**Hand-over note: fixed-wing VTOL surveillance drone**

The customer is a specialist maker that sells through dealers to survey firms, pipeline patrols and rescue services. Their users have no runway. They need a battery-electric drone that takes off and lands vertically and flies its patrol on a wing. Volume is 200 a year.

What they need:

- Payload 3 kg, including their camera turret: 1.1 kg, 12 V, 15 W, base 90 mm across with four M3 holes on a 56 mm circle, 209 mm tall over a 116 mm ball. It must see ahead and straight down.
- Below 25 kg all-up, to stay in the lighter operating class.
- Take-off and landing on a 4 m square pad, with lift thrust of at least 1.4 times the full weight for gusts.
- 90 minutes of patrol at about 80 km/h.
- A vertical landing at 1 m/s must leave it undamaged, camera included.
- The largest piece, taken apart for transport, must fit a box 1.7 x 0.85 x 0.65 m inside. Two people must have it ready in 15 minutes with one hand tool at most.
- Dealers repair by exchange. A damaged lift drive must come off in the field, and it must be impossible to fit the wrong one.
- Dry weather only, -10 to 40 °C, and long hours parked in strong sun.

The factory cost should stay near €5,500 without the camera. They have no money for large production tools, but accept modest ones. How and where the pieces are made is open.

# The design

**What the patrol and the pad demand**

The mass budget is 9.7 kg empty, 5.12 kg of batteries and 3 kg of payload, or 17.8 kg. Adding up the pieces suggests about 2 kg more, so I size for 20 kg, or 196 N. Four cases govern:

- Hover: 49 N per rotor, 80 N at full thrust.
- A full pitch command: 80 N on one rotor of a boom and 8 N on the other, 424 mm either side of the middle. (80 - 8) x 0.424 = 30.5 N m twists the wing.
- A 3 g gust in cruise.
- A landing at 1 m/s.

**Rising on rotors, cruising on a wing**

1. **Four fixed lift rotors and one cruise propeller.** Tilting rotors would save motors, but each pivot would carry 80 N and have to work in every transition. Fixed rotors cost dead weight in cruise and need no mechanism.

2. **The cruise propeller pulls from the nose.** A pusher would need the tail carried around it. In the nose, its motor also balances the tail. The blades fold back at rest.

3. **Span 3,378 mm.** The pad allows 4 m. Induced drag at 80 km/h is about 4 N; a 2.4 m wing would double it. The area is about 0.78 m², so 20 kg needs a lift coefficient of 0.83.

4. **508 mm lift propellers.** Ideal hover power falls with diameter, so 381 mm ones would need a third more than the 3,150 W planned here. Drag torque is about 25 mm times thrust: 1.2 N m in hover and 2.0 N m at 80 N. The motors give 1.9 N m rated and 2.75 N m peak (190 rpm/V, 55 A).

5. **Rotors lean 8.5° outward.** This gives a yaw lever of 424 x sin 8.5° = 63 mm, for a 1% loss of lift.

6. **Two 6-cell, 25 Ah packs in series**, 44.4 V and 1,110 Wh. With 15% kept back and two minutes of hover, 90 minutes may use 560 W on average.

**Carrying rotor loads through a wing that comes apart**

7. **Four wing panels on carbon tubes.** A 22 x 18 mm joiner passes through the fuselage. At 3 g it carries up to about 195 N m on 577 mm³, or 340 MPa. That needs a proof load and a strength figure from the supplier.

8. **A separate tube for twist.** The 20 mm main spar alone, with fibres mostly lengthways, would twist nearly 20° under 30.5 N m. A 50 x 20 x 1 mm carbon tube braided at 45° runs from root to boom and holds it to about 1°, at 30,500 / (2 x 931 x 1) = 16 MPa. Links of 2 mm 7075 tie it to the spars.

9. **The root pin holds the incidence.** It stands 102 mm behind the joiner, so it carries about 300 N. One M5 cone-point screw draws each panel home. A 2.5 mm hex key does all four.

10. **Aluminium booms and arms.** The 25 x 22 mm boom sees 80 x 0.405 = 32 N m at the front hanger, or 53 MPa; the arm's spigot sees 39 MPa. Carbon would be lighter. Aluminium costs less, and the aircraft has mass to spare below 25 kg.

11. **Arms that can't be swapped.** Each arm plugs in and is held by a hand-turned M35 collar. Its second key pin stands at its own angle (45°, 80°, 115° or 150°), and the other holes are blanked.

**A thin body with a hole in its belly**

12. **Formed ASA skins.** Carbon laminate would be lighter, but takes hours of hand work per skin. Injection moulds for 784 mm panels can't be paid for by 200 aircraft. Wing and tailplane skins are 1.05 mm on foam cores; the fuselage is 1.5 mm on plywood frames. ASA stands the sun. Elastic polyurethane lets the skins grow on the carbon spars.

13. **Carbon strips past the camera opening.** The belly is open for 251 mm. A 10 x 1 x 600 mm strip in each side carries the bending past its corners. I estimate 12 MPa in the skin in a 1 m/s landing, against about 90 without them.

14. **A sprung leg bow of 6 mm 7075.** At an estimated 12.5 N/mm a foot, with the rotors still lifting two thirds, 1 m/s takes 31 mm of stroke and 390 N a foot. Tipping about the tail leg, the nose propeller sinks about 38 mm of its 48 mm of clearance; the camera has 106 mm. The structure feels about 4.6 g.

15. **The tailplane stays on.** At 722 mm wide it fits the transport box and needs no field joint.

**Moving surfaces and camera**

16. **One servo per surface.** Full dynamic pressure at 90 km/h over a whole aileron gives 383 x 0.678 x 0.04 x 0.02 = 0.21 N m. The servo gives 0.45 N m rated at the hinge. Elevator and rudder are smaller.

17. **The turret hangs on four rubber dampers.** Its own motors pan and tilt it at 0.15 N m rated. A 0.52 kg ball 5 mm out of balance needs 0.03 N m.

**Making, at 200 a year**

- Skins, hatches, pods, seam strips: ASA, vacuum-formed and routed.
- Frames, ribs, shelves: plywood, laser-cut, with tabs where one piece locates another.
- Wing and tail cores: moulded rigid foam, with draft.
- Links and leg plate: 7075 sheet, laser-cut; tapped where screws enter.
- Hangers, motor seats: milled. Couplings, spigots, collars: turned.
- Booms and arms: tube, sawn and drilled.
- Fairings, sills: printed resin. Servo covers, tail leg, blocks: printed ASA.
- Ailerons and elevator: spruce strip.
- Bought: motors, controllers, propellers, servos, packs, carbon tubes, avionics, connectors.

**Cables**

- The packs feed two bus bars through a 175 A fuse and a current sensor.
- Heavy pairs go to both wing roots, then along the leading edge and down into the booms.
- Plugs mate as panels and arms slide home. Wing leads lie loose, so that they can be drawn out.

**Assembly**

1. Build the skeleton of frames, deck, tray and avionics; build the tailplane on its spar.
2. Lay both into the left half with the seam strips and the cruise motor on its firewall, then close the right half.
3. Hang elevator and rudder; fit propeller, legs and camera.
4. Thread ribs, cores and tubes of each wing panel; close its skins; clamp a boom under each inner panel.
5. Build each arm complete with motor and pod.
6. In the field: joiner, panels, arms, packs, straps, gate, plugs, hatch.

**Service:** four thumb screws open the belly, six screws the avionics bay. Each boom fairing half comes off with two. Every servo comes out on its cover.

**Check against the brief**

- Payload 3 kg: met in lift; balance with other payloads to be tested.
- Below 25 kg: met, 17.8 kg by budget and about 20 kg by estimate.
- Pad 4 m: met in size, 3,378 mm, with 311 mm to spare each side. Landing that exactly isn't shown: the plain satellite receiver can err by more, so it needs a corrected (RTK) one, then tests.
- Thrust 1.4 times weight: met, 320 x cos 8.5° / 196 = 1.6.
- 90 minutes at 80 km/h: to be tested, once the drag is worked out. The average draw must stay below 560 W.
- Landing at 1 m/s: to be tested. The estimates above leave the propeller 10 mm; the bow's stress and the camera dampers' travel at 4.6 g must be calculated first.
- Camera: mounting met, four M3 on a 56 mm circle, and 36 W at 12 V for its 15 W and the radio's 8 W; view to be tested, as it looks ahead through the turning propeller.
- Transport box: met, 1,501 x 722 x 581 mm with the nose blades folded.
- 15 minutes: to be tested. One tool: met.
- Arm exchange and keying: met.
- Heat, cold and sun: to be tested. Still open are the packs' capacity at -10 °C and how hot packs, skins and glue get when parked.
- Cost and tools: not costed. Pieces and hours must be priced against €5,500, and the forming and foam moulds quoted, before release. Formed skins, laser-cut plywood and aluminium tube serve it.

**Weak spots I accept**

- Plastic skins and aluminium booms cost mass, and so endurance.
- At about 2 m/s sink the skin behind the wing begins to buckle, with no reserve.
- The propellers' drag works against the yaw from their lean, leaving 38 mm of lever. The mixer must take its signs from the lean.
- Motors and controllers are not sealed against rain.

design.py (build123d, millimetres) builds the pieces and their assembly, and ends with product, the parts list, where each made piece names the folder of its shop programs. Part 1 of 5:

FILE: design.py
import math
from functools import cache

from build123d import *


# x runs to the left tip, y aft, z up; the origin lies on the floor under the middle of the four lift rotors.
# Wing and tail have moulded cores of rigid foam, 100 kg/m3, which carry the skins against wrinkling and back their seams
# Skins are bonded with elastic polyurethane, so that their growth in the sun passes to the spars along the whole span; frames, ribs and metal take epoxy
GLUE = 0.2  # bond line between a skin and what it covers
RIM = 0.08  # half the bond line between two half shells
SEAM = 0.8  # gap round hatches and between wing panels
PLY, PLY_THICK = 3, 4  # light and loaded plywood
TAB, TAB_PLAY = 20, 0.2  # tabs that locate one plywood piece in another

# Aerofoils: thickness and camber as parts of the chord
WING_FOIL, TAIL_FOIL = (0.126, 0.036), (0.11, 0)
STATIONS = (0, 0.005, 0.02, 0.05, 0.1, 0.17, 0.26, 0.37, 0.5, 0.65, 0.82, 1)
SKIN, EDGE, STUB_EDGE = 1.05, 1.3, 0.7  # wall of wing and tailplane; half the trailing edge, and what the stub adds to it
SKIRT, SEAM_DRAFT = 3, 0.025  # how far a form tool runs on past the rim; the fuselage's slope beside its seam

# Wing, in its own frame: x from the root rib, y from the leading edge, z from the chord plane
WING_ROOT = (120, -89, 386.5)
INCIDENCE, DIHEDRAL = 2.3, 1
ROOT_CHORD, JOINT_CHORD, PANEL = 293, 231, 784
INNER_TAPER, OUTER_TAPER = (ROOT_CHORD - JOINT_CHORD) / PANEL, 0.089
WING_TIP = ((1410, 0), (1430, 0), (1450, 1.5), (1470, 6), (1490, 15), (1510, 30), (1528, 50), (1543, 73), (1554, 97), (1562, 119), (1569, 141))  # leading edge
AILERON_FROM, AILERON_TO, AILERON_CHORD, AILERON_LINK = 835, 1513, 40, 1000
AILERON_TOP, AILERON_BOTTOM = 10.2, -2.7
AILERON_UP, AILERON_DOWN = 22, 28
SLOT = 3  # gap at each end of a control surface
LENS_AT, LENS_R = (1493, 14), 26
PITOT_AT, PITOT_AHEAD = 1044, 5
PITOT_BLEND = ((PITOT_AHEAD, 5.5, 5.5, 0), (1.5, 7.5, 6.1, 0.1), (-4, 14, 7.1, 0.7), (-15, 16, 7.5, 1.7))  # ahead of the leading edge, half width, half height, rise
AIR_SENSOR, AIR_SENSOR_AT, HOSES_AT = (8, 12, 18), (16, 1.5), (26, 3)  # it pulls out of the outer panel's root rib
SPAR_AT, SPAR, OUTER_SPAR = (70, 7.5), (20, 16.1), (16, 14)  # place; tubes' outside and bore
OUTER_SPAR_FROM, OUTER_SPAR_TO = 634, 1300
DRAG_SPAR_AT, DRAG_SPAR = (170, 5.5), (10, 8)
JOINER_AT, JOINER, SLEEVE, SLEEVE_LENGTH = (95.5, 12.2), (22, 18), (25, 22.1), 232
JOINER_FLOAT = 4  # between the sleeves' stops, so that the locks alone set the span
TORQUE_AT, TORQUE_TUBE, TORQUE_LENGTH = (136.5, 8.3), (50, 20, 1, 3), 396  # width, height, wall, corner: carries the rotors' pitch and yaw from boom to root
LINK, LINK_ENDS = 2, {"stub": (11, 210), "root": (11, 210), "sleeve": (57.5, 182), "boom": (57.5, 182), "joint": (24, 146)}  # plates on the ribs that tie spars, sleeve, torque tube, lock and plug together
LINK_HOLES = {"stub": ((SPAR_AT, 19), ((124, 9), 21), ((149, 9), 20), ((173, 9), 17)), "joint": (((93, 8), 18), ((114, 8.5), 17))}  # for lightness
RIB_GAP, ROOT_MATE = 1, -1  # a lock's pin and block meet in the middle of the gap between two ribs, which takes up the plywood's scatter; that middle at the root
ROOT_LOCK_AT, JOINT_LOCK_AT = (198, 8.5), (135, 8.5)  # the root's pin also holds the wing's incidence against the rotors
LOCK_BLOCK, LOCK_DROP, LOCK_NOSE, LOCK_SLOT = (12, 16, 18), 1.5, (14, 12, 3), (9, 8.05)  # the body lies that much below the pin; the slot gives the pin play along the chord
LOCK_SCREW, LOCK_TIP = (5, 8), (1.2, 2.6)  # the cone's flat, and how far from the pin's axis it comes to rest
PIN_D, PIN_SHANK, PIN_FLANGE, PIN_LENGTH, PIN_NECK = 7.95, 12, (15, 1.5), 18, (4.4, 1.4)  # the lock screw's cone bears on the far flank of the neck and draws the shoulder home
DUCT_AT, DUCT, OUTER_DUCT = (37, 4.5), (26, 12), (30, 8)  # cable way ahead of the spar
ROOT_PLUG, PANEL_PLUG, PLUG_BACK = (32, 15, 10, 4), (18, 7, 5, 1.5), 5  # width, height, engagement and corner; the body behind the contacts
ROOT_PLUG_AT, PANEL_PLUG_AT, PLUG_EAR = (35, 4.5), (42, 4.5), (7, 1.5)  # each half goes in from outside, and its two ears are screwed to the link, sunk in the rib
RIB_BACK = (RIB_GAP + PLY_THICK) / 2  # from the middle of the gap to a rib's
INNER_RIBS = {"root": ROOT_MATE + RIB_BACK, "sleeve": 226, "boom": 392, "joint": PANEL - RIB_BACK}
STUB_RIB, OUTER_ROOT_RIB = ROOT_MATE - RIB_BACK, PANEL + RIB_BACK
INNER_CORES = {"root": (26, 221), "boom": (233, 389), "joint": (441, 758)}  # locks, plugs and hangers lie between them
AILERON_CORE, TIP_CORE, CORE_REAR, CORE_DRAFT = (820, 905), (1020, 1525), 0.86, 1  # the last but one as a part of the chord
CORE_WALL, CORE_CELLS = 4.5, {"root": ((179, 228),), "boom": ((84, 108), (179, 218)), "joint": ((84, 120), (124, 161)),
                              "aileron": ((82, 120), (124, 160)), "tip": ((82, 122),)}  # hollows along the span, from and to along the chord

# Fuselage rows: y, half width, bottom, top, widest line, fullness above and below
HULL = ((-470, 21.5, 273.5, 316.5, 295, 2, 2), (-453, 30, 265, 325, 295, 2, 2), (-440, 36.5, 258.5, 331.5, 295, 2, 2),
        (-400, 55, 244, 351, 297, 2.3, 2.3), (-338, 77, 231, 374, 302, 2.6, 2.6), (-250, 97, 220, 398, 311, 2.7, 2.9),
        (-110, 109, 214, 417, 323, 2.8, 3.2), (20, 109, 213, 420, 325, 2.8, 3.2), (130, 103, 216, 410, 324, 2.8, 3.1),
        (255, 92, 222, 392, 318, 2.8, 3), (490, 67, 238, 359, 302, 2.7, 2.7), (750, 38, 258, 327, 293, 2.4, 2.4),
        (850, 28, 267, 320, 294, 2.2, 2.2), (965, 16, 280, 314, 297, 2, 2))
NOSE, TAIL_END, WALL, THRUST_LINE = -449, 950, 1.5, 295
BLEND_AHEAD, BLEND_BEHIND, BLEND_ABOVE, BLEND_BELOW = 22, 52, 30, 20  # reach of the wing root's blend
STUB_END, STUB_START, STUB_RUN = 118.8, 0.5, 7  # where the stub is trimmed; its first section, and the tool's run past it
FILLET_AT, FILLET, FILLET_SLOPE = (210, 372), (68, 34), -8  # the stub's thin trailing edge is let in as a piece of its own
HATCH_CORNER, HATCH_SLOPE, HATCH_LENGTH = (-339, 338), 13, 234
BAY_CORNER, BAY_SLOPE, BAY_LENGTH = (257, 376), -9.7, 230
BAY_SCREWS = ((52, 268), (50, 372), (44, 472))
INLET_Y, INLET, INLET_SLOPE = -420, (36, 8), -20  # length and depth of the mouth in the chin that rams air past the cruise motor
BELLY_FROM, BELLY_TO, BELLY_RIM, BELLY_WALL = -56, 195, 320, 1.4
BELLY_SCREWS, BELLY_SCREW_Z = (-14, 160), 312
SILL, SILL_LEDGE, SILL_LAP = 2.5, 6, 8
LONGERON, LONGERON_ENDS = (10, 1), (-200, 400)  # a carbon strip in each side, bonded with tough acrylic, carries the fuselage's bending past the corners of the belly's opening
HINGE_PAD, HINGE_REACH, HINGE_HEIGHT, HATCH_OPEN = 17, 17, 2.5, 163
LATCH_Y, LATCH_SLOT, LATCH_DEPTH, LATCH_THROW = -312, (9.6, 33), 10, 6
ANTENNA_Y, ANTENNA_D, ANTENNA_HEIGHT = 18, 28, 60
WHIP_AT, WHIP, AERIAL_AT, AERIAL = (30, 232), (13, 110), (29, 455), (8, 80, 1)  # the radio's antenna under the belly and the control receiver's on the shelf
SMA, JACK_THREAD, JACK_BODY, JACK_OUTLET = (6.35, 0.706), 10, (8, 9), 13  # bulkhead thread 1/4-36 UNS; the lead leaves at a right angle
STRIP_WIDTH, STRIP_WALL = 20, 1  # joining strips inside the seam, which both halves lap
SEAM_STRIPS = {"nose keel": (-1, -402, -59), "rear keel": (-1, 198, 659), "tail keel": (-1, 727, 920), "centre spine": (1, -78, 247), "rear spine": (1, 508, 738)}  # side, from, to
VENTS, VENT_Z, VENT_SIZE, VENT_SLANT = (-162, -175, -188, -201, -214), 293, (22, 3.2), 40
GRILLE_AT, GRILLE = (752, 283), (46, 18)

# Inside the fuselage
FRAME_Y = {"nose": -362, "battery": -303, "front": BELLY_FROM, "rear": BELLY_TO, "bay": 505, "strut": 662, "heel": 724, "tail": 824.5}
PACK, PACK_REAR, TRAY_Z = (90, 210, 65), -78, 243
STRAPS, STRAP = (-250, -108), (20, 1.5)
CHEEK_X, CHEEK_TOP = 49.5, 312
DECK_Z, WEB_X, SHELF_Z, SHELF_RISE = 332, 52, 280, 40
GATE, GATE_Z, GATE_STEM, GATE_TOP = 116, (284, 326), 32, 382  # drops in ahead of the packs, and the shut hatch keeps it down
SOCKET_AT, SOCKET, SOCKET_DEPTH, SOCKET_SCREWS, SOCKET_SHELF = (64, -148), (18, 36), 18, ((0, -24), (0, 24)), 62  # upright beside the packs, under the open hatch
PLUG_TOP, SWITCH_AT = 38, (30, 232)
CURRENT_SENSOR, CURRENT_SENSOR_AT = (36, 24, 10), (77, 308)
FUSE, FUSE_Z, FUSE_SCREWS = (64, 22, 18), 234, ((-20, 0), (20, 0))
BOARD, BOARD_Y, BOARD_HOLES, BOARD_RISE = (72, 92, 1.6), 146, (62, 82), 8  # it hangs under the deck, over the belly cover
BOARD_PLUGS = {"regulator": (-10, 38), "module": (10, 38), "payload": (-22, 38), "reserve": (22, 38), "sense": (0, 40)}
BUS_BAR, BUS_Y, BUS_STUD, BUS_SCREW = (43, 12, 8), (-27, -3), 16, 6  # plus and minus; from the middle to the lugs' screws and to those that feed the board
HEAVY_LUG, LIGHT_LUG, LUG_PALM = (12, 30, 7.5, 5.5, 11), (11, 26, 6.8, 4.8, 9), 2  # width, length, tube, bore, barrel
LUG_WASHER, BAR_WASHER, M4_WASHER = (6.4, 10, 0.7), (3.2, 7, 0.6), (4.3, 9, 0.8)  # the bars' conical washers are drawn pressed flat
RADIO_Y, RADIO_POSTS, RADIO_HOLES, RADIO = 322, (66, 100), (44, 76), (54, 86, 18)
SHELF_UNITS = {"Servo regulator": ((20, 231), (26, 50, 13)), "Power module": ((-20, 231), (26, 50, 13)), "Autopilot": ((0, RADIO_Y), (46, 84, 26)),
               "Satellite receiver": ((0, 420), (44, 44, 12)), "Control receiver": ((0, 475), (24, 40, 10))}  # place and size; the payload's regulator and a second module hang beneath the first two
SHELF_WIDTH, SHELF_RIB, SHELF_TABS, SHELF_DUCT = (100, 72), (10, 30), 160, ((0, 265), (22, 10))  # at both ends; the ribs' depth at their ends and middle, and their tabs' spacing
RADAR, CRUISE_CONTROLLER, CRUISE_CONTROLLER_AT = (50, 70, 20), (36, 80, 16), (-222, 285)

# Tail
TAILPLANE_Z, TAILPLANE_REAR = 342, 1008
TAILPLANE_ROOT = 786
TAILPLANE_TIP = ((280, 866.6), (295, 871), (310, 876.5), (324, 884), (336, 894), (346, 908), (353, 926), (357.5, 947), (361, 972))
ELEVATOR_HALF, ELEVATOR_CHORD, ELEVATOR_THICK, ELEVATOR_LINK = 316, 38, 10.8, 75
TAIL_SPAR_Y, TAIL_SPAR, TAIL_RIB_X, TAIL_DUCT_END = 866, (8, 6), 190, 858
FIN_SPAR_Y, FIN_SPAR, FIN_SPAR_ENDS, FIN_RIB_X, FIN_DUCT_Y = 829, (6, 4), (270, 434), 18, -94  # carries the fin through the tailplane
FIN_ROOT, FIN_REAR, FIN_RAKE, FIN_BLEND = (303, 747), 966, 4.3, 6
FIN_TIP = ((450, 801), (470, 809), (490, 818), (511, 830), (532, 845), (550, 863), (564, 885), (573, 912), (577.5, 936), (580.5, 960))
RUDDER_FROM, RUDDER_CHORD, RUDDER_LINK, RUDDER_OFFSET = 356, 40, 440, 2.5
TAIL_THROW = 25
TAIL_CORES, TAIL_CORE_STEP, CENTRE_CORE, FIN_CORE = ((38, 187), (193, 335)), 96, 31, (440, 555)  # the servos lie behind the steps of the inner cores and the fin's

# Hinges and linkages, in a frame on the hinge line: x along it, y aft, the horn toward -z
HINGE_SINK, HINGE_GAP, HINGE_BEVEL = 2.45, 1.3, 32
HINGE_D, HINGE_SHANKS, HINGE_PIN = 3, ((210, 9.5, 5.6), (-20, 13, 9)), (1, 6)  # barbed shanks in drilled holes; fixed and moving: angle, length, place of the cross pin
AILERON_HINGES, ELEVATOR_HINGES, RUDDER_HINGES = (-135, 40, 230, 420), (115, 275), (-95, -25, 55)
SERVO, SERVO_AXIS, SERVO_SEAT, SERVO_HOLES = (28, 30, 10), 8, 10.5, (-25.5, 11.5)
SERVO_ARM, PUSHROD, CLEVIS = 18, 60, 16
HORN_Y, HORN_EYE, HORN_SCREWS = 16, (-14, -12), 10
BLISTER, BLISTER_Y, SERVO_DOOR = (20, 70), -51, (44, 50)
COVER, COVER_WALL, COVER_PLAY, POST = (54, 76), 1.4, 0.05, (4, 7)  # each servo lies on a bed of its cover, between two posts
SERVO_PLUG, SERVO_PLUG_X = (8, 4, 8), -25  # each half of the connector that comes out with the servo, and where they meet
BATTEN, BATTEN_X, COVER_SCREWS, SERVO_RIB_X = (28, 14), -24, 14, -42

# Booms and arms
BOOM_X, BOOM_Z, BOOM_TUBE, ARM_TUBE = 537, 367.5, (25, 22), (30, 28)
ROTOR_Y, ROTOR_TILT, JOINT_Y = 424, 8.5, (-121, 206)
FAIRING_R, FAIRING_END, FAIRING_WALL = 25, 19, 1.2
FAIRING_FLARE = ((-97.7, 18.6, -18, 18.6, 0, 2, 2), (-93, 20.6, -18, 21.8, 4, 2.2, 2), (-89, 24, -18, 26, 13, 2.8, 1.8), (-81, 28, -18, 29, 20, 3, 1.5), (-68, 24, -18, 28, 17, 2.6, 1.6),
                 (-55, 19, -18, 22, 6, 2, 2))  # blends the fairing into the leading edge; rows as for the fuselage
FAIRING_SCREWS, FAIRING_SCREW_Z, FAIRING_BOSS = (-8, 4.6), 6, (8, 3.5)  # each half is screwed to the side of both hangers, that far from their middles
HANGER_WIDTH, HANGER_SCREWS, HANGER_WALL, CLAMP_GAP, CAP_LENGTH = 39, 32, 2.5, 1, 15
BOOM_DUCT_Y, BOOM_DUCT_D, LINER_BORE, BOOM_HATCH = -52, 13, 11.4, (35, 16)  # the cables enter both sides of the boom, where it doesn't stretch
CLOCK_PIN, CLOCK_Y, CLOCK_ANGLE = (3, 8), 8, 15  # through the front hanger's inboard side into the boom: it sets the rotors' lean
COLLAR_D, COLLAR_FROM, COLLAR_TO, COLLAR_THREAD = 39, -22, 11, (35, 1.5)
COLLAR_THREAD_FROM, COLLAR_SKIRT = -11, 35.4  # the mouth is plain, so that the thread can't catch on an arm whose keys have not entered
COLLAR_RING, RING_GROOVE, RING_AT = 1.5, (32.5, 2), 8.5  # an O-ring drags on the arm, so that the collar stays tight
COUPLING_LENGTH, COUPLING_NECK, COUPLING_THREAD, COUPLING_BORE = 54, 28, 14, 25.1
SPIGOT_NOSE, SPIGOT_FLANGE, SPIGOT_TAIL, SPIGOT_D, SPIGOT_BORE = 28, (33, 6), 44, 27.9, 22
KEY_R, KEY_LENGTH, KEY_DEPTH, ARM_SCREW_AT = 14.5, 16, 4, 38  # the keys find their holes 4 before the contacts meet
KEY_CODES = (45, 80, 115, 150)  # each arm's second key stands at its own angle from the first, and pins blank the other three holes of its coupling
ARM_PLUG_LENGTH, ARM_CONTACTS, ARM_PLUG_GAP, PLUG_PIN_AT, COUPLING_SCREW_AT = 16, 9, 1, -20, -41
POD = ((-18, 37, -25, 23, 0, 3, 2.6), (0, 39.5, -26, 24, 0, 3, 2.6), (18, 37.5, -25.5, 23, 0, 3, 2.6), (34, 30, -23.5, 21, 0, 2.7, 2.4),
       (48, 22.5, -20, 18.5, 0, 2.3, 2.2), (60, 18, -17.5, 16.8, 0, 2, 2), (70, 16.6, -16.6, 16.5, 0, 2, 2), (78, 16.25, -16.25, 16.25, 0, 2, 2), (88, 16.25, -16.25, 16.25, 0, 2, 2))
POD_NOSE = ((-57, 4, -3.5, 3, 0, 2, 2), (-54, 10, -9, 8, 0, 2, 2), (-46, 19, -17, 15, 0, 2.3, 2.2), (-34, 29, -22.5, 20, 0, 2.8, 2.5))
POD_TAIL = ((-71, 4, -3.5, 3, 0, 2, 2), (-67, 9.5, -8, 7, 0, 2, 2), (-54, 19, -16, 13, 0, 2.3, 2.2), (-36, 29.5, -22.5, 20, 0, 2.8, 2.5))
POD_NECK, POD_WALL, POD_MOUTH = 78, 1.05, 72
POD_VENTS, POD_VENT = (-10, 0, 10), (30, 4)
SEAT_TOP, SEAT_THICK, SEAT_DEPTH, SEAT_WIDTH, SEAT_R, SEAT_BORE, SEAT_EYE = -4, 4, 11, 38, 22, 20, 11  # a channel over the controller
SEAT_POCKET, SEAT_BORE_END, SEAT_HEEL, SEAT_STOP, SEAT_SCREW_AT, SEAT_END = 29, 31, 37, 42, 51, 72
LIFT_CONTROLLER, LIFT_CONTROLLER_Y = (30, 56, 12), -2  # an open board with the seat as its heat sink
POD_SCREWS, BRIDGE_POST, BRIDGE_WIDTH, BRIDGE_THICK, BRIDGE_FOOT = ((-19, 0), (19, 0)), 6, 8, 4.75, -22.6
POD_RIM, POD_RIM_Z, POD_RIM_END, POD_TONGUE = 1.5, (-3, 4.5), 46, 2  # a rim inside the seam carries the upper shell from the seat, and the lower shell laps it
SEAT_WINDOW = (30, 14, 12)  # y, width and length of the cables' way down

# Drives
MOTOR_CIRCLE = 30  # four M4, the usual face of outrunners of this size
LIFT_MOTOR = dict(bell=69, height=32, stator=62, stack=12)
CRUISE_MOTOR = dict(bell=50, height=52, stator=42, stack=30)
PROP_HUB, PROP_CIRCLE, PROP_TURN, PROP_BOLT = (30, 8), 16, 1.2, (43, 8, 2)  # the last: radius, size and height of the blades' bolt heads
# Blade rows: radius, chord, thickness, pitch, lead of the front edge, rise
LIFT_BLADE = ((44, 17, 6, 0, 8.5, 4), (56, 21, 6, 6, 10, 4.5), (66, 35, 5.5, 14, 13, 5.5), (78, 47, 5, 18, 15, 6), (110, 39, 4, 16, 13.5, 6), (155, 29, 3, 12, 11.5, 6), (205, 21, 2.2, 9, 9.5, 6), (254, 15, 1.6, 7, 7, 6))
NOSE_BLADE = ((37, 8, 6, 88, 4, 0), (43, 9, 6.4, 84, 4.5, 1.5), (50, 13, 6.5, 72, 6.5, 6.5), (58, 20, 5.5, 56, 10, 11), (76, 34, 4.5, 41, 17, 14), (112, 38, 3.8, 29, 19, 16), (160, 31, 3, 21, 15.5, 19), (212, 19, 2.2, 16, 9.5, 22), (247, 7, 1.6, 14, 3.5, 24))
NOSE_TURN, BLADE_PIVOT, BLADE_ROOT, BLADE_FOLD = 6.5, 31, (11, 8), (-11.3, 76.8)
FIREWALL_FRONT, FIREWALL, FIREWALL_BORE, SHAFT_D, SHAFT_FLAT = -448, 6, 14, 8, 0.5
FIREWALL_VENTS = (52, 8, 6)  # circle, number, size: the spinner's slot draws air through them
YOKE_REAR, YOKE, FORK_DEPTH, YOKE_BRIDGE = -466, (76, 14, 12), 13, (8, 3.5)  # a bridge over each fork is the blade's forward stop
SPINNER_REAR, SPINNER_D, SPINNER_LENGTH, SPINNER_TIP, SPINNER_HOLLOWS = -450, 63, 43, 8, ((46, 11), (34, 21))

# Legs and camera
LEG_THICK, LEG_TOP, LEG_FLAT = 6, 212, 40  # the bow is 7075 plate
LEG_BENDS, LEG_THIGH = ((35, 52), (29, 300)), 44  # angle and radius at mid thickness; the straight between them
LEG_ROOT, LEG_FOOT, LEG_TOE = (-167, 38), (-265, 17), 12  # y and width at both ends; the last, unswept length
LEG_HIP = 52  # under the belly, where it bends most, the bow widens to this from the end of the thigh
LEG_BOLTS, FOOT, FOOT_SINK, INSERT_Z = (56, 38), (16, 44), 3, 259
TAIL_LEG_TOP, TAIL_LEG_FOOT, TAIL_LEG_Z, TAIL_LEG_BOLTS = (693, 38, 11), (799, 23, 9.5), 247, (24, 48)  # y, chord, thickness
LEG_TABS, LEG_PLATE, TAIL_BLOCK = (6, 90), 8, (35, 59, 268)  # hard points: the main one is a tapped plate, tabbed through both cheeks
TAIL_ROD, TAIL_ROD_FROM, TAIL_FLARE = (6, 255), 14, (25, 44, 17)  # the tail leg's carbon core; height, chord and thickness of its root
SOLE, TAIL_HEEL = 3, 0.8  # rubber wear pad under the tail leg, and the flat that blunts the leg's sharp heel
CAMERA_Y, CAMERA_Z, CAMERA_R, CAMERA_HOLE = 43, 164, 58, 126
CAMERA_BASE, CAMERA_CIRCLE, CAMERA_PLATE, BUFFERS, BUFFER = (90, 238), 56, 2, (88, 92), 15


# ---------------------------------------------------------------- shapes and places

def sin(degrees):
    return math.sin(math.radians(degrees))


def cos(degrees):
    return math.cos(math.radians(degrees))


def tan(degrees):
    return math.tan(math.radians(degrees))


def halve(short, low, high):
    """The value between low and high at which short(value) stops being true."""
    for _ in range(18):
        low, high = ((low + high) / 2, high) if short((low + high) / 2) else (low, (low + high) / 2)
    return high


def flip(place):
    """The same place on the other side of the aircraft."""
    plane, mirrored = Plane(place), lambda v: Vector(-v.X, v.Y, v.Z)
    return Location(Plane(mirrored(plane.origin), x_dir=-mirrored(plane.x_dir), z_dir=mirrored(plane.z_dir)))


def both(*places):
    """The places on the left, then on the right."""
    return [*places, *map(flip, places)]


def handed(*places):
    """As both(), for a piece that is turned end for end on the right."""
    return [*places, *(flip(place) * Rot(0, 0, 180) for place in places)]


def corners(x, y):
    return [(i * x / 2, j * y / 2) for j in (-1, 1) for i in (1, -1)]


def on_circle(d, count=4, start=45):
    return [(d / 2 * cos(start + k * 360 / count), d / 2 * sin(start + k * 360 / count)) for k in range(count)]


def block(x=(-2000, 2000), y=(-2000, 2000), z=(-2000, 2000)):
    return Solid.make_box(x[1] - x[0], y[1] - y[0], z[1] - z[0], Plane((x[0], y[0], z[0])))


def seat_on(body, point, way):
    """The place where a line from point first meets the body, with z out of its surface."""
    spot, normal = min(body.find_intersection_points(Axis(point, way)), key=lambda hit: (hit[0] - Vector(point)).dot(Vector(way)))
    normal = normal if normal.dot(Vector(way)) < 0 else -normal
    return Location(Plane(spot, x_dir=Vector(0, 1, 0).cross(normal), z_dir=normal))


def outline(body, plane):
    """The body's section in that plane, laid flat."""
    cut = body.intersect(Face.make_rect(4000, 4000, plane))
    return plane.to_local_coords(max(cut.faces(), key=lambda face: face.area))


def between(rows, at):
    """The row at any station, on smooth curves through the given rows."""
    k = min(max(sum(row[0] <= at for row in rows) - 1, 0), len(rows) - 2)
    step = rows[k + 1][0] - rows[k][0]
    t = (at - rows[k][0]) / step

    def slope(i, n):
        spans = [(b[0] - a[0], (b[n] - a[n]) / (b[0] - a[0])) for a, b in zip(rows[max(i - 1, 0):i + 1], rows[max(i, 1):i + 2])]
        (h0, m0), (h1, m1) = spans[0], spans[-1]
        return (m0 * h1 + m1 * h0) / (h0 + h1)

    return [(1 + 2 * t) * (1 - t) ** 2 * rows[k][n] + t * t * (3 - 2 * t) * rows[k + 1][n] + step * t * (1 - t) * ((1 - t) * slope(k, n) - t * slope(k + 1, n)) for n in range(1, len(rows[0]))]


def girth(rows, y, angle, wall=0):
    """A point of a lofted body, or wall inside it: angle is 0 on top, 90 at the widest line, 180 underneath."""
    row, ahead = between(rows, y), between(rows, y + 1)
    half, bottom, top = (row[n] + way * wall * math.hypot(1, ahead[n] - row[n]) for n, way in enumerate((-1, 1, -1)))
    height, full = (top - row[3], row[4]) if angle <= 90 else (row[3] - bottom, row[5])
    reach = (abs(sin(angle)) ** full + abs(cos(angle)) ** full) ** (-1 / full)
    x = half * sin(angle) * reach
    return Vector(x, y, row[3] + height * cos(angle) * reach - SEAM_DRAFT * abs(x) * cos(angle) ** 9)


def shut(edge, *points):
    """The edge, closed through the points."""
    return Wire([edge, *Wire.make_polygon([edge @ 1, *points, edge @ 0], close=False).edges()])


@cache
def hull_body(wall=0, whole=True):
    """The plain fuselage, or the room wall inside it; if not whole, its left half with a skirt."""
    sections, count, ends = [], 32, (HULL[0][0], HULL[-1][0])
    for k in range(count + 1):
        y = ends[0] + (ends[1] - ends[0]) * (k / count) ** 1.25
        points = [girth(HULL, y, angle, wall) for angle in range(0, 181, 15)]
        pace = (points[1] - points[0]).length
        flank = Edge.make_spline(points, [Vector(way * pace, 0, -1.2 * SEAM_DRAFT * pace) for way in (1, -1)], parameters=list(range(13)), scale=False)
        past = SKIRT + wall
        sections.append(Wire([flank, flank.mirror(Plane.YZ)]) if whole else shut(flank, points[-1] + (-past, 0, -0.15), points[0] + (-past, 0, 0.15)))
    return Solid.make_loft(sections)


def flank_points(row, foil, side, wall=0):
    """One side of an aerofoil from nose to tail, or wall inside it. Row: x, front, rear, sweep of the leading edge."""
    x, front, rear, sweep = *row[:3], 1.2 * row[3]  # a formed wall gathers in a tip's tight edge

    def point(f, nose=front):
        chord, naca = rear - nose, 0.2969 * f ** 0.5 - 0.126 * f - 0.3516 * f ** 2 + 0.2843 * f ** 3 - 0.1036 * f ** 4
        fat = max(1, (90 / chord) ** 0.5)  # the last sections of a tip keep some depth
        return Vector(x, nose + f * chord, fat * chord * (5 * foil[0] * naca + side * foil[1] * f * (1 - f) * (5 - 2 * f)) + EDGE * f)

    def inside(f):
        inward = (point(f + 1e-5) - point(f)).cross(Vector(1, 0, 0)).normalized()
        return point(f) + inward * wall * math.hypot(1, (point(f, front + sweep / 100) - point(f)).dot(inward) * 100)

    points = [Vector(x, front + wall * math.hypot(1, sweep), 0)]
    for f in STATIONS[1:]:
        y = points[0].Y + f * (rear - wall - points[0].Y)
        p = inside(halve(lambda g: inside(g).Y < y, 0, 1)) if wall else point(f)
        points.append(Vector(x, y, side * max(p.Z, 2 * f ** 0.5 * (1 - f) + 0.15 * f)))
    return points


def flank(points):
    return Edge.make_spline(points, parameters=[f ** 0.5 for f in STATIONS])


def ring(upper, lower):
    return Wire([flank(upper), Edge.make_line(upper[-1], lower[-1]), flank(lower)])


def aerofoil(row, foil, wall=0, side=0):
    """A closed section; with side 1 or -1 only that half, with a skirt past the chord plane."""
    if not side:
        return ring(flank_points(row, foil, 1, wall), flank_points(row, foil, -1, wall))
    points, past = flank_points(row, foil, side, wall), -side * (SKIRT + abs(wall) - 0.5)
    return shut(flank(points), (row[0], points[-1].Y + 0.2, past), (row[0], points[0].Y - 0.2, past))


def panel(root, tip, rear, foil, wall, side):
    """A straight taper from root, then a rounded tip; both give x and the leading edge, rear(x) the trailing edge."""
    spans = [root[0], *(x for x, _ in tip[:-1]), tip[-1][0] - wall]
    front = lambda x: between(tip, x)[0]
    rows = [(x, front(x), rear(x), front(x + 0.5) - front(x - 0.5)) if k else (x, root[1], rear(x), (tip[0][1] - root[1]) / (tip[0][0] - x)) for k, x in enumerate(spans)]
    sections = [aerofoil(row, foil, wall, side) for row in rows]
    return Solid.make_loft(sections[:2], ruled=True).fuse(Solid.make_loft(sections[1:]))


def inner_row(x):
    return x, 0, ROOT_CHORD - INNER_TAPER * x, 0


def outer_chord(x):
    return JOINT_CHORD - OUTER_TAPER * (x - PANEL)


def fin_rear(z):
    return FIN_REAR + (z - FIN_ROOT[0]) * tan(FIN_RAKE)


@cache
def inner_body(wall=0, side=0):
    return Solid.make_loft([aerofoil(inner_row(x), WING_FOIL, wall, side) for x in (-12 - wall, PANEL + 12 + wall)], ruled=True)


@cache
def outer_body(wall=0, side=0):
    return panel((PANEL - 12 - wall, 0), WING_TIP, outer_chord, WING_FOIL, wall, side)


@cache
def tailplane_body(wall=0, side=0):
    """The left half; with a side, both halves."""
    half = panel((0, TAILPLANE_ROOT), TAILPLANE_TIP, lambda x: TAILPLANE_REAR, TAIL_FOIL, wall, side)
    return half.fuse(half.mirror(Plane.YZ)) if side else half


@cache
def fin_body(wall=0, side=0):
    """The fin in place; side -1 is its left half."""
    return Rot(0, -90, 0) * panel(FIN_ROOT, FIN_TIP, fin_rear, TAIL_FOIL, wall, side)


WING = Pos(WING_ROOT) * Rot(0, -DIHEDRAL, 0) * Rot(-INCIDENCE, 0, 0)
TAILPLANE = Pos(0, 0, TAILPLANE_Z)
HATCH = Pos(0, *HATCH_CORNER) * Rot(HATCH_SLOPE, 0, 0)
BAY = Pos(0, *BAY_CORNER) * Rot(BAY_SLOPE, 0, 0)


def in_wing(x, y, z):
    return (WING * Pos(x, y, z)).position


def stub_curves(side):
    """For each station of the root aerofoil, a curve that leaves wing and fuselage tangent: its ends and the corner between."""
    for f, p in zip(STATIONS, flank_points((STUB_START, 0, ROOT_CHORD, 0), WING_FOIL, side)):
        start, swell = in_wing(p.X, p.Y, p.Z + side * STUB_EDGE * f ** 4), 2 * math.sqrt(f * (1 - f))
        angle = halve(lambda a: girth(HULL, start.Y, a).Z > start.Z + side * (0.5 * f + 1.5 * swell), 0, 90)  # where the wing, run on with draft, meets the fuselage
        y, turn = start.Y - BLEND_AHEAD * (1 - f) ** 3 + BLEND_BEHIND * f ** 3, (BLEND_ABOVE if side > 0 else -BLEND_BELOW) * swell + 4 * side * f ** 3
        yield start, girth(HULL, start.Y, angle), girth(HULL, y, angle - 0.55 * turn - BLEND_BEHIND * f ** 3 * 0.14, 0.45)


@cache
def stub_body(wall=0):
    """The left wing stub, blended into the fuselage, or the room wall inside it."""
    curves = {side: list(stub_curves(side)) for side in (1, -1)}
    span, last = Plane(WING).x_dir, len(STATIONS) - 1

    def section(t, inset=wall):
        edges = {side: [flank([a * (1 - u) ** 2 + b * 2 * u * (1 - u) + c * u * u for a, b, c in curves[side]]) for u in (t, t + 0.01)] for side in (1, -1)}
        for side, (edge, beside) in edges.items():
            points = []
            for k, f in enumerate(STATIONS):
                at = lambda line, step=0: Vector(line.geom_adaptor().Value(min(max(f ** 0.5 + step, 0), 1)))
                onward = at(beside) - at(edge) if t else -span
                run = at(edge, 0.01) - at(edge, -0.01) if k else (edges[1][0] @ 0.004 - edges[-1][0] @ 0.004) * side
                inward = onward.cross(run).normalized() * side
                if k == last:
                    inward += onward.cross(Vector(0, 0, -1)).normalized()
                points.append(at(edge) + inward * inset)
            yield points

    rings = [ring(*section(k / 8)) for k in range(9)]
    foot = ring(*([Vector(5, p.Y, (p.Z + BELLY_RIM) / 2) for p in points] for points in section(1)))
    end = Pos(span * STUB_RUN) * ring(*section(0, wall + 0.4))
    faces = [face for loft_ in (rings, [rings[-1], foot], [end, rings[0]]) for face in Shell.make_loft(loft_, ruled=len(loft_) == 2).faces()] + [Face(end), Face(foot)]
    return Solid(Shell(faces)).fix()


@cache
def fuselage_body(wall=0):
    """Left half of fuselage, wing stub and fin, with a skirt past the centre plane."""
    body = hull_body(wall, False).fuse(fin_body(wall, -1))
    root = max(body.edges().filter_by(lambda edge: edge.center().X > 2 and edge.center().Y > FIN_ROOT[1] and edge.center().Z < TAILPLANE_Z), key=lambda edge: edge.length)
    return body.fillet(FIN_BLEND + wall, [root]).fuse(stub_body(wall))


@cache
def pod_body(end, side, wall=0):
    rows = end + POD
    first, sections = rows[0][0] + wall, []
    for k in range(17):
        y = first + (rows[-1][0] + wall - first) * (k / 16) ** 1.5
        points = [girth(rows, y, angle if side > 0 else 180 - angle, wall) for angle in range(-90, 91, 15)]
        past = -side * (SKIRT + wall)
        sections.append(shut(Edge.make_spline(points, parameters=list(range(13))), points[-1] + (0.15, 0, past), points[0] + (-0.15, 0, past)))
    return Solid.make_loft(sections)


def spine(y):
    """The place on the fuselage's top line, with z out of the skin."""
    spot = Plane(seat_on(hull_body(), (0.2, y, 600), (0, 0, -1)))
    return Location(Plane((0, y, spot.origin.Z), x_dir=(1, 0, 0), z_dir=(0, spot.z_dir.Y, spot.z_dir.Z)))


def either_hand(r, rise=0):
    """Two places on a round of that radius about y, left and right, with z outward and that many degrees above level."""
    return [Rot(0, way * (90 - rise), 0) * Pos(0, 0, r) for way in (1, -1)]


def along_x(place, way=1):
    """A piece's z laid along the place's x."""
    return place * Rot(0, 90 * way, 0)


CORE = SKIN + GLUE  # ribs and webs end this far inside the wing's surface
LINING = WALL + GLUE  # and frames inside the fuselage's
UPSIDE_DOWN = Rot(180, 0, 0)

# Wing joints
JOINER_AXIS = Pos(0, in_wing(0, *JOINER_AT).Y, in_wing(0, *JOINER_AT).Z)
LINK_BACK = (PLY_THICK + LINK) / 2  # from a rib's middle to its link's
LINK_X = {"stub": STUB_RIB - LINK_BACK, "root": INNER_RIBS["root"] + LINK_BACK, "sleeve": INNER_RIBS["sleeve"] - LINK_BACK, "boom": INNER_RIBS["boom"] + LINK_BACK,
          "joint": INNER_RIBS["joint"] - LINK_BACK, "outer root": OUTER_ROOT_RIB + LINK_BACK}
LOCK_REACH = RIB_GAP / 2 + PLY_THICK + LINK + GLUE  # pin and block reach this far through link and rib
LOCK_SCREW_AT = LOCK_REACH + 5.5
ROOT_LOCK = Pos(in_wing(ROOT_MATE, *ROOT_LOCK_AT)) * Rot(-INCIDENCE, 0, 0)  # where pin and block meet, with x into the block; this one lies level, as the joiner does
JOINT_LOCK = WING * Pos(PANEL, *JOINT_LOCK_AT) * Rot(0, 0, 180)
PITOT = WING * Pos(PITOT_AT, 0, 0) * Rot(90, 0, 0)
LAMP = WING * Pos(LENS_AT[0] - 13, LENS_AT[1] + 21, 3.5) * Rot(0, 0, 32) * Rot(90, 0, 0)

# Hinge lines
AILERON_SWEEP = math.degrees(math.atan(OUTER_TAPER))
AILERON_Z = AILERON_TOP - HINGE_SINK
AILERON_IN_WING = Pos(AILERON_LINK, outer_chord(AILERON_LINK) - AILERON_CHORD / cos(AILERON_SWEEP), AILERON_Z) * Rot(0, 0, -AILERON_SWEEP)
AILERON = WING * AILERON_IN_WING
ELEVATOR_Z = ELEVATOR_THICK / 2 - HINGE_SINK
ELEVATOR_IN_TAIL = Pos(ELEVATOR_LINK, TAILPLANE_REAR - ELEVATOR_CHORD, ELEVATOR_Z)
ELEVATOR = TAILPLANE * ELEVATOR_IN_TAIL
RUDDER = Pos(RUDDER_OFFSET, fin_rear(RUDDER_LINK) - RUDDER_CHORD, RUDDER_LINK) * Rot(-FIN_RAKE, 0, 0) * Rot(0, 90, 0)
SERVO_Z = {"aileron": -0.8, "elevator": -ELEVATOR_Z, "rudder": -RUDDER_OFFSET}
STRIPS = {"aileron": (AILERON_CHORD, AILERON_BOTTOM - AILERON_Z, -AILERON_Z), "elevator": (ELEVATOR_CHORD, HINGE_SINK - ELEVATOR_THICK, -ELEVATOR_Z)}  # chord, underside at the hinge, chord plane


DOOR_AT, SERVO_RIB = Pos(-14, -PUSHROD - 3), Pos(SERVO_RIB_X, 0, 0)


def carrier(surface, wall=0):
    """The fixed surface ahead of a control surface, in the hinge line's frame."""
    frame, body = {"aileron": (AILERON_IN_WING, outer_body), "elevator": (ELEVATOR_IN_TAIL, tailplane_body), "rudder": (RUDDER, fin_body)}[surface]
    return frame.inverse() * body(wall)


@cache
def battens(surface):
    """Where the two strips that take a cover's screws lie on the inside of the skin, with z outward."""
    lining, places = carrier(surface, (LINING if surface == "rudder" else CORE) - 0.015), []
    for way in (-1, 1):
        y = DOOR_AT.position.Y + way * (SERVO_DOOR[1] + BATTEN[1]) / 2
        a, b, c, d = (seat_on(lining, (BATTEN_X + i, y + j, -60), (0, 0, 1)).position for i, j in corners(*BATTEN))
        places.append(Location(Plane((a + b + c + d) / 4, x_dir=a + c - b - d, z_dir=(c + d - a - b).cross(a + c - b - d))))
    return places


@cache
def cover_screws(surface):
    """Where the heads bear on the cover."""
    face, places = carrier(surface, -COVER_PLAY - COVER_WALL), []
    for spot in (batten * Pos(way * COVER_SCREWS / 2, 0, 0) for batten in battens(surface) for way in (1, -1)):
        hit = seat_on(face, (spot * Pos(0, 0, 10)).position, -Plane(spot).z_dir)
        places.append(spot * Pos(0, 0, (hit.position - spot.position).length))
    return places


HINGE_SPOTS = {"aileron": AILERON_HINGES, "elevator": [way * x - ELEVATOR_LINK for way in (1, -1) for x in ELEVATOR_HINGES], "rudder": RUDDER_HINGES}


def shank_place(moving):
    """On the hinge line, with z back along that shank."""
    return Rot(HINGE_SHANKS[moving][0] + 90, 0, 0)


def cross_pin(moving):
    """A cross pin's middle, with z along it: the fixed shank's bears on the web, the moving one's goes down through the surface."""
    middle = Pos((shank_place(moving) * Pos(0, 0, -HINGE_SHANKS[moving][2])).position)
    return middle if moving else along_x(middle)


def hinge_holes(surface, moving, shift=0):
    spots = [Pos(x + shift, 0, 0) for x in HINGE_SPOTS[surface]]
    shanks = [(spot * shank_place(moving), HINGE_D, HINGE_SHANKS[moving][1] + 0.5) for spot in spots]
    return shanks + [(spot * cross_pin(True) * Pos(0, 0, 4), HINGE_PIN[0] + 0.05, HINGE_PIN[1] + 1.2) for spot in spots] * moving


def cover_holes(surface, frame=Pos()):
    return [(frame * screw, 2.8, 4.5) for screw in cover_screws(surface)]


@cache
def horn_place(surface):
    """Where the horn's foot lies, in the hinge line's frame."""
    if surface == "rudder":
        return seat_on(RUDDER.inverse() * fin_body(), (0, HORN_Y, -30), (0, 0, 1)) * Pos(0, 0, 0.06) * Rot(0, 180, 0)
    chord, under, middle = STRIPS[surface]
    rise = (middle - EDGE - under) / chord
    return Pos(0, HORN_Y, under + rise * HORN_Y) * Rot(math.degrees(math.atan(rise)), 0, 0)


def linkage(surface):
    """Places of the servo's axis and of the pushrod's front pin, in the hinge line's frame."""
    eye, z = (horn_place(surface) * Pos(0, *HORN_EYE)).position, SERVO_Z[surface]
    slope = math.degrees(math.asin((eye.Z - z + SERVO_ARM) / PUSHROD))
    servo = Pos(0, eye.Y - PUSHROD * cos(slope), z)
    return servo, servo * Pos(0, 0, -SERVO_ARM) * Rot(slope, 0, 0)


# Booms: each arm's frame lies on the tube under the motor, with y toward the wing; a joint's z points to the motor
BOOM = Pos(BOOM_X, 0, BOOM_Z) * Rot(0, -DIHEDRAL, 0)
BOOM_SPAN = BOOM_X - WING_ROOT[0]
HANGERS = [(BOOM.inverse() * WING * Pos(BOOM_SPAN, *at)).position for at in (SPAR_AT, DRAG_SPAR_AT)]
ARM_LENGTHS = (ROTOR_Y + JOINT_Y[0], ROTOR_Y - JOINT_Y[1])
ARMS = both(*(Pos(BOOM_X, way * ROTOR_Y, BOOM_Z) * Rot(0, ROTOR_TILT, 0) * Rot(0, 0, 90 + 90 * way) for way in (-1, 1)))
BOOM_LEAN = Pos(BOOM_X, 0, BOOM_Z) * Rot(0, ROTOR_TILT, 0)
JOINTS = [arm * Pos(0, ARM_LENGTHS[k % 2], 0) * Rot(90, 0, 0) for k, arm in enumerate(ARMS)]
BOOM_ENDS = (JOINT_Y[0] + SPIGOT_NOSE + ARM_PLUG_GAP, JOINT_Y[1] - SPIGOT_NOSE - ARM_PLUG_GAP)
PROPS = [arm * Pos(0, 0, SEAT_TOP + LIFT_MOTOR["height"]) * Rot(0, 0, -PROP_TURN * (1, -1)[k // 2]) for k, arm in enumerate(ARMS)]

# Nose: z points ahead
NOSE_AXIS = Pos(0, 0, THRUST_LINE) * Rot(90, 0, 0)
NOSE_ROTOR = NOSE_AXIS * Rot(0, 0, NOSE_TURN)
HATCH_SEAM_Y = HATCH_CORNER[0] + (HATCH_LENGTH + SEAM / 2) * cos(HATCH_SLOPE) - 26 * sin(HATCH_SLOPE)

@cache
def bay_seats():
    return [seat_on(hull_body(), (x, y, 600), (0, 0, -1)) for x, y in BAY_SCREWS]


@cache
def switch_seat():
    """Under the belly; the switch itself is on the right."""
    return seat_on(hull_body(), (*SWITCH_AT, 0), (0, 0, 1))


@cache
def whip_seat():
    return seat_on(hull_body(), (*WHIP_AT, 0), (0, 0, 1))


@cache
def belly_seats():
    return [seat_on(hull_body(), (200, y, BELLY_SCREW_Z), (-1, 0, 0)) for y in BELLY_SCREWS]


def leg_path():
    """The main leg's runs from the flat outward: angle, radius, length. The last two are straight."""
    (first, r1), (second, r2) = LEG_BENDS
    drop = r1 * (1 - cos(first)) + LEG_THIGH * sin(first) + r2 * (cos(first) - cos(first + second))
    shin = (LEG_TOP - LEG_THICK / 2 - drop - FOOT[0] / 2) / sin(first + second) + FOOT_SINK
    return [(first, r1, math.radians(first) * r1), (0, 0, LEG_THIGH), (second, r2, math.radians(second) * r2), (0, 0, shin - LEG_TOE), (0, 0, LEG_TOE)]


def leg_station(run):
    """Place and width of the leg's section that far from the flat; x runs down the leg."""
    place, left = Pos(LEG_FLAT, 0, LEG_TOP - LEG_THICK / 2), run
    for angle, radius, length in leg_path():
        part = min(max(left, 0), length)
        place *= Pos(0, 0, -radius) * Rot(0, angle * part / length, 0) * Pos(0, 0, radius) if angle else Pos(part, 0, 0)
        left -= length
    f = min(run / sum(length for _, _, length in leg_path()[:-1]), 1)
    y, width = (a + (b - a) * f for a, b in zip(LEG_ROOT, LEG_FOOT))
    return Pos(0, y, 0) * place, width + (LEG_HIP - LEG_ROOT[1]) * max(1 - run / LEG_KNEE, 0)


LEG_KNEE = sum(length for _, _, length in leg_path()[:2])
LEG_LENGTH = sum(length for _, _, length in leg_path())


# ---------------------------------------------------------------- features that many pieces share

def mirrored(shape):
    with BuildPart() as part:
        add(shape.mirror(Plane.YZ))
    return part.part


def drill(places, d, depth, start=0):
    """Drills the piece in hand down each place's z, from start above it; a blind hole ends in the drill's point."""
    point = Solid.make_cone(0, d / 2, 0.3 * d, Plane.XY.offset(-depth - 0.3 * d))
    bit = Solid.make_cylinder(d / 2, depth + start, Plane.XY.offset(-depth)).fuse(point)
    add([place * bit for place in places], mode=Mode.SUBTRACT)


def pierce(rounds=(), windows=(), corner=2):
    """Takes round holes (place, d) and windows (place, size) out of the sketch in hand."""
    for at, d in rounds:
        add(Pos(*at) * Face(Wire.make_circle(d / 2)), mode=Mode.SUBTRACT)
    for at, size in windows:
        window = Face.make_rect(*size)
        add(Pos(*at) * (window.fillet_2d(corner, window.vertices()) if corner else window), mode=Mode.SUBTRACT)


def turned(points, bore=0):
    """A piece turned about z from (radius, z) points along its outside."""
    with BuildPart() as part:
        with BuildSketch(Plane.XZ):
            Polygon((bore / 2, points[0][1]), *points, (bore / 2, points[-1][1]), align=None)
        revolve(axis=Axis.Z)
    return part.part


def tube(size, length):
    """A tube along z about its middle."""
    with BuildPart() as part:
        Cylinder(size[0] / 2, length)
        Hole(size[1] / 2)
    return part.part


def shell(outer, inner, within, trims=None):
    """A formed skin: what lies between two bodies and within a box, less the faces that the router takes out."""
    with BuildPart() as skin:
        add(outer & within)
        add(inner, mode=Mode.SUBTRACT)
        if trims:
            extrude(trims, amount=150, both=True, mode=Mode.SUBTRACT)
    return skin.part


def half_space(side):
    return sorted((side * RIM, side * 60))


# ---------------------------------------------------------------- fuselage

def side_view(place):
    """A place that is turned about x, as it lies in a sketch on the centre plane."""
    return Location((place.position.Y, place.position.Z), place.orientation.X)


def fillet_outline(play=0):
    with BuildSketch() as window:
        with Locations(Location(FILLET_AT, FILLET_SLOPE)):
            RectangleRounded(FILLET[0] - 2 * play, FILLET[1] - 2 * play, 8 - play)
    return window.sketch


def fuselage_trims(right):
    """What the router takes out of a fuselage half, seen from the side."""
    hinge = Location((RUDDER.position.Y, RUDDER.position.Z), -FIN_RAKE)
    with BuildSketch(Plane.YZ) as trims:
        for place, length in ((HATCH, HATCH_LENGTH), (BAY, BAY_LENGTH)):
            with Locations(side_view(place) * Pos(length / 2, 30 - SEAM)):
                Rectangle(length + 2 * SEAM, 60)
        with Locations(((BELLY_FROM + BELLY_TO) / 2, BELLY_RIM + SEAM / 2 - 65)):
            Rectangle(BELLY_TO - BELLY_FROM + SEAM, 130)
        add(fillet_outline())
        with Locations(Location((INLET_Y, girth(HULL, INLET_Y, 180).Z), INLET_SLOPE) * Pos(0, INLET[1] - 15)):
            RectangleRounded(INLET[0], 30, 7.5)
        with Locations((0, TAILPLANE_Z)):
            add(outline(tailplane_body(-0.1), Plane.YZ.offset(7)))
        with Locations(hinge * Pos(GLUE, 0)):  # the rudder's room
            Polygon((0, TAILPLANE_Z - RUDDER_LINK), (50, TAILPLANE_Z - RUDDER_LINK), (50, 155), (0, 155), align=None)
        if right:
            with Locations(*[Location((y, VENT_Z), VENT_SLANT) for y in VENTS]):
                SlotOverall(*VENT_SIZE)
            with Locations(hinge * Pos(DOOR_AT.position.Y, -DOOR_AT.position.X)):
                RectangleRounded(SERVO_DOOR[1], SERVO_DOOR[0], 4)
        else:
            with Locations(GRILLE_AT):
                RectangleRounded(GRILLE[0] - 8, GRILLE[1] - 6, 3)
    return trims.sketch


def fuselage_holes(right):
    """Place, size and depth of the holes in a half, drawn on the left; the first two lie on the seam."""
    under = [seat_on(hull_body(), (x, y0 + y, 0), (0, 0, 1)).position for y0, size in ((LEG_ROOT[0], LEG_BOLTS), (TAIL_LEG_TOP[0], TAIL_LEG_BOLTS)) for x, y in corners(*size) if x > 0]
    return [(spine(ANTENNA_Y), 6.5, 4), (spine(HATCH_SEAM_Y) * Pos(0, HINGE_REACH, 0), 3.4, 4), *((Pos(p) * UPSIDE_DOWN, d, 5) for p, d in zip(under, (4.5, 4.5, 3.4, 3.4))),
            *([(switch_seat(), 7.2, 5), *((flip(place), d, depth) for place, d, depth in cover_holes("rudder", RUDDER))] if right else [(whip_seat(), 6.5, 5)])]


def fuselage_half(right):
    with BuildPart() as half:
        add(shell(fuselage_body(), fuselage_body(WALL), block(x=(RIM, STUB_END), y=(NOSE, TAIL_END)), fuselage_trims(right)))
        for place, d, depth in fuselage_holes(right):
            drill([place], d, depth, 3)
    return half.part


def make_fuselage_left():
    return fuselage_half(False)


def make_fuselage_right():
    return mirrored(fuselage_half(True))


def make_root_fillet_left():
    return shell(fuselage_body(), fuselage_body(WALL), extrude(Plane.YZ.offset(STUB_END) * fillet_outline(0.1), amount=30 - STUB_END))


def make_root_fillet_right():
    return mirrored(make_root_fillet_left())


def lid(place, length, trims=None):
    return shell(place.inverse() * hull_body(), place.inverse() * hull_body(WALL), block(y=(0, length), z=(0, 100)), trims)


def hatch_trims():
    with BuildSketch() as trims:
        with Locations(tuple((HATCH.inverse() * spine(LATCH_Y)).position)[:2]):
            RectangleRounded(*LATCH_SLOT, 2)
    return trims.sketch


def hatch_holes():
    return [(HATCH.inverse() * spine(HATCH_SEAM_Y) * Pos(0, -HINGE_REACH, 0), 3.4, 4)]


def bay_holes():
    return [(BAY.inverse() * seat, 2.8, 4) for seat in both(*bay_seats())]


def belly_holes():
    return [(seat, 3.4, 4) for seat in both(*belly_seats())]


def drilled(blank, holes):
    with BuildPart() as part:
        add(blank)
        for place, d, depth in holes:
            drill([place], d, depth, 3)
    return part.part


def make_battery_hatch():
    return drilled(lid(HATCH, HATCH_LENGTH, hatch_trims()), hatch_holes())


def make_avionics_hatch():
    return drilled(lid(BAY, BAY_LENGTH), bay_holes())


def belly_trims():
    with BuildSketch(Plane.XY.offset(BELLY_RIM - 100)) as trims:
        with Locations((0, CAMERA_Y)):
            Circle(CAMERA_HOLE / 2)
    return trims.sketch


def make_belly_cover():
    within = block(y=(BELLY_FROM + SEAM / 2, BELLY_TO - SEAM / 2), z=(0, BELLY_RIM - SEAM / 2))
    return drilled(shell(hull_body(), hull_body(BELLY_WALL), within, belly_trims()), belly_holes())


STRIP_BACK = LINING + STRIP_WALL


def strip_place(name):
    """A joining strip's frame: y along its chord, z out of the fuselage."""
    side, *ends = SEAM_STRIPS[name]
    first, last = (girth(HULL, y, 90 - 90 * side) for y in ends)
    return Pos(0, first.Y, first.Z) * Rot(math.degrees(math.atan2(last.Z - first.Z, last.Y - first.Y)), 0, 0) * Rot(0, 90 - 90 * side, 0)


def strip_holes(name):
    return [(strip_place(name).inverse() * spine(ANTENNA_Y), 6.5, 5)] * (name == "centre spine")


def seam_strip(name):
    inward, (_, first, last) = strip_place(name).inverse(), SEAM_STRIPS[name]
    within = block((-STRIP_WIDTH / 2, STRIP_WIDTH / 2), (0, last - first), (-14, 40))
    return drilled(shell(inward * hull_body(LINING), inward * hull_body(STRIP_BACK), within), strip_holes(name))


def make_nose_keel():
    return seam_strip("nose keel")


def make_rear_keel():
    return seam_strip("rear keel")


def make_tail_keel():
    return seam_strip("tail keel")


def make_centre_spine():
    return seam_strip("centre spine")


def make_rear_spine():
    return seam_strip("rear spine")


def make_hatch_sill():
    keeper, anchor = HATCH.inverse() * spine(LATCH_Y), HATCH.inverse() * spine(HATCH_SEAM_Y) * Pos(0, HINGE_REACH, 0)
    with BuildPart() as sill:
        add(block(y=(-SILL_LAP, HATCH_LENGTH + SILL_LAP), z=(-SILL_LAP, 100)))
        add(HATCH.inverse() * hull_body(LINING + SILL), mode=Mode.SUBTRACT)
        add(block(y=(SILL_LEDGE, HATCH_LENGTH - SILL_LEDGE), z=(SILL_LEDGE - 2, 100)), mode=Mode.SUBTRACT)
        add(keeper * block((-7, 7), (-39, -29.5), (-LATCH_DEPTH - 4, 0)))
        add(anchor * block((-6, 6), (-14, 6), (-10, 0)))
        add(HATCH.inverse() * hull_body(LINING), mode=Mode.INTERSECT)
        drill([anchor], 4.1, 12)
        with Locations(keeper * Pos(0, -34, -LATCH_DEPTH) * Rot(90, 0, 0)):
            Cylinder(2.2, 12, mode=Mode.SUBTRACT)
    return sill.part


def make_bay_sill():
    seats = [BAY.inverse() * seat for seat in both(*bay_seats())]
    front, rear = BAY_SCREWS[0][0] - 7, BAY_SCREWS[-1][0] - 7
    with BuildPart() as sill:
        add(block(y=(-SILL_LAP, BAY_LENGTH + SILL_LAP), z=(-SILL_LAP, 100)))
        add(BAY.inverse() * hull_body(LINING + SILL), mode=Mode.SUBTRACT)
        with BuildSketch():
            Polygon((-front, SILL_LEDGE), (front, SILL_LEDGE), (rear, BAY_LENGTH - SILL_LEDGE), (-rear, BAY_LENGTH - SILL_LEDGE), align=None)
            fillet(vertices(), 6)
        extrude(amount=100, mode=Mode.SUBTRACT)
        with Locations(*[seat * Pos(0, 0, -4.5) for seat in seats]):
            Cylinder(4, 9)
        add(BAY.inverse() * hull_body(LINING), mode=Mode.INTERSECT)
        drill(seats, 3.6, 7.2)
    return sill.part


LONGERON_FOOT = BELLY_RIM + SEAM / 2  # flush with the skin's edge
LONGERON_BACK = LINING + LONGERON[1]
LONGERON_ROOM = LONGERON_BACK + GLUE


def make_longeron_left():  # a flat strip, sprung to the wall
    return shell(hull_body(LINING), hull_body(LONGERON_BACK), block((50, 150), LONGERON_ENDS, (LONGERON_FOOT, LONGERON_FOOT + LONGERON[0])))


def make_longeron_right():
    return mirrored(make_longeron_left())


def make_belly_rail_left():  # rebated to lie on the longeron
    rebate = block(x=(50, 150), z=(LONGERON_FOOT - GLUE, DECK_Z + PLY)) - hull_body(LONGERON_ROOM)
    with BuildPart() as rail:
        add(block((50, 150), (BELLY_FROM + PLY_THICK / 2 + GLUE, BELLY_TO - PLY_THICK / 2 - GLUE), (BELLY_SCREW_Z - 6, DECK_Z)))
        add(hull_body(LONGERON_ROOM + SILL), mode=Mode.SUBTRACT)
        with Locations(*[seat * Pos(0, 0, -4.5) for seat in belly_seats()]):
            Cylinder(5, 9)
        add(hull_body(LINING), mode=Mode.INTERSECT)
        add(rebate, mode=Mode.SUBTRACT)
        drill(belly_seats(), 4.1, 10)
    return rail.part


def make_belly_rail_right():
    return mirrored(make_belly_rail_left())


def make_grille():
    with BuildPart() as grille:
        with BuildSketch(Plane.YZ):
            with Locations(GRILLE_AT):
                RectangleRounded(*GRILLE, 4)
                with GridLocations(7, 0, 5, 1):
                    SlotOverall(GRILLE[1] - 7, 3.5, rotation=90, mode=Mode.SUBTRACT)
        extrude(amount=60)
        add(hull_body(-1.5), mode=Mode.INTERSECT)
        add(hull_body(-0.1), mode=Mode.SUBTRACT)
    return grille.part


def frame(name, thick, windows, slots=(), rounds=(), within=None):
    """A plywood frame across the fuselage, cut to the narrower of its two faces."""
    y = FRAME_Y[name] + math.copysign(thick / 2, FRAME_Y[name])
    inset = LINING if y < TAIL_LEG_TOP[0] else LINING - 0.04  # the slim tail's frames take a thinner bond line
    with BuildPart() as part:
        with BuildSketch(Plane.XZ):
            add(outline(hull_body(inset), Plane.XZ.offset(-y)))
            if within:
                add(within, mode=Mode.INTERSECT)
            for side, first, last in SEAM_STRIPS.values():  # a flat where a joining strip passes
                if first < FRAME_Y[name] < last:
                    under = seat_on(hull_body(STRIP_BACK), (STRIP_WIDTH / 2, y, THRUST_LINE + 300 * side), (0, 0, -side)).position.Z
                    with Locations((0, under + side * (20 - GLUE))):
                        Rectangle(300, 40, mode=Mode.SUBTRACT)
            if LONGERON_ENDS[0] < y < LONGERON_ENDS[1]:  # a notch for each longeron
                floor = seat_on(hull_body(LONGERON_ROOM), (200, y, LONGERON_FOOT + LONGERON[0] / 2), (-1, 0, 0)).position
                pierce(windows=either_side(((floor.X + LONGERON[1], floor.Z), (2 * LONGERON[1], LONGERON[0] + 2 * GLUE))), corner=0)
            pierce(rounds, windows, 8)
            pierce(windows=[(at, (w + TAB_PLAY, h + TAB_PLAY)) for at, (w, h) in slots], corner=0)
        extrude(amount=thick / 2, both=True)
    return part.part


def either_side(*features):
    return [((way * x, z), size) for (x, z), size in features for way in (1, -1)]


CHEEK_TAB_Z, WEB_TAB_Z, DECK_TAB_X = 280, 365, 28
DECK_SLOTS = either_side(((DECK_TAB_X, DECK_Z + PLY / 2), (TAB, PLY)), ((WEB_X, WEB_TAB_Z), (PLY_THICK, TAB)))
SHELF_SLOT = ((0, SHELF_Z + PLY / 2), (2 * TAB, PLY))


def make_nose_frame():
    return frame("nose", PLY, [((0, THRUST_LINE + 4), (88, 84))])


def make_battery_frame():
    cradle = Pos(0, CHEEK_TOP - 100) * Face.make_rect(300, 200)
    return frame("battery", PLY, [], [((0, TRAY_Z + 50), (2 * CHEEK_X + PLY, 100 - TAB_PLAY))], either_side(((66, THRUST_LINE - 5), 16)), cradle)


def make_front_frame():
    slots = [((0, TRAY_Z + PLY / 2), (2 * TAB, PLY)), *DECK_SLOTS, *either_side(((CHEEK_X, CHEEK_TAB_Z), (PLY, TAB)))]
    windows = [((0, 289), (72, 62)), ((0, 370), (72, 50)), *either_side(((CURRENT_SENSOR_AT[0], 291), (30, 62)), ((75, 358), (26, 36)))]
    return frame("front", PLY_THICK, windows, slots, [((x, FUSE_Z), 3.4) for x, _ in FUSE_SCREWS])


def make_rear_frame():
    return frame("rear", PLY_THICK, [((0, 253), (104, 34)), ((0, 308), (150, 32)), ((0, 365), (90, 42))], [SHELF_SLOT, *DECK_SLOTS])


def make_bay_frame():
    return frame("bay", PLY, [((0, 315), (76, 46)), ((0, 262), (56, 20))], [SHELF_SLOT])
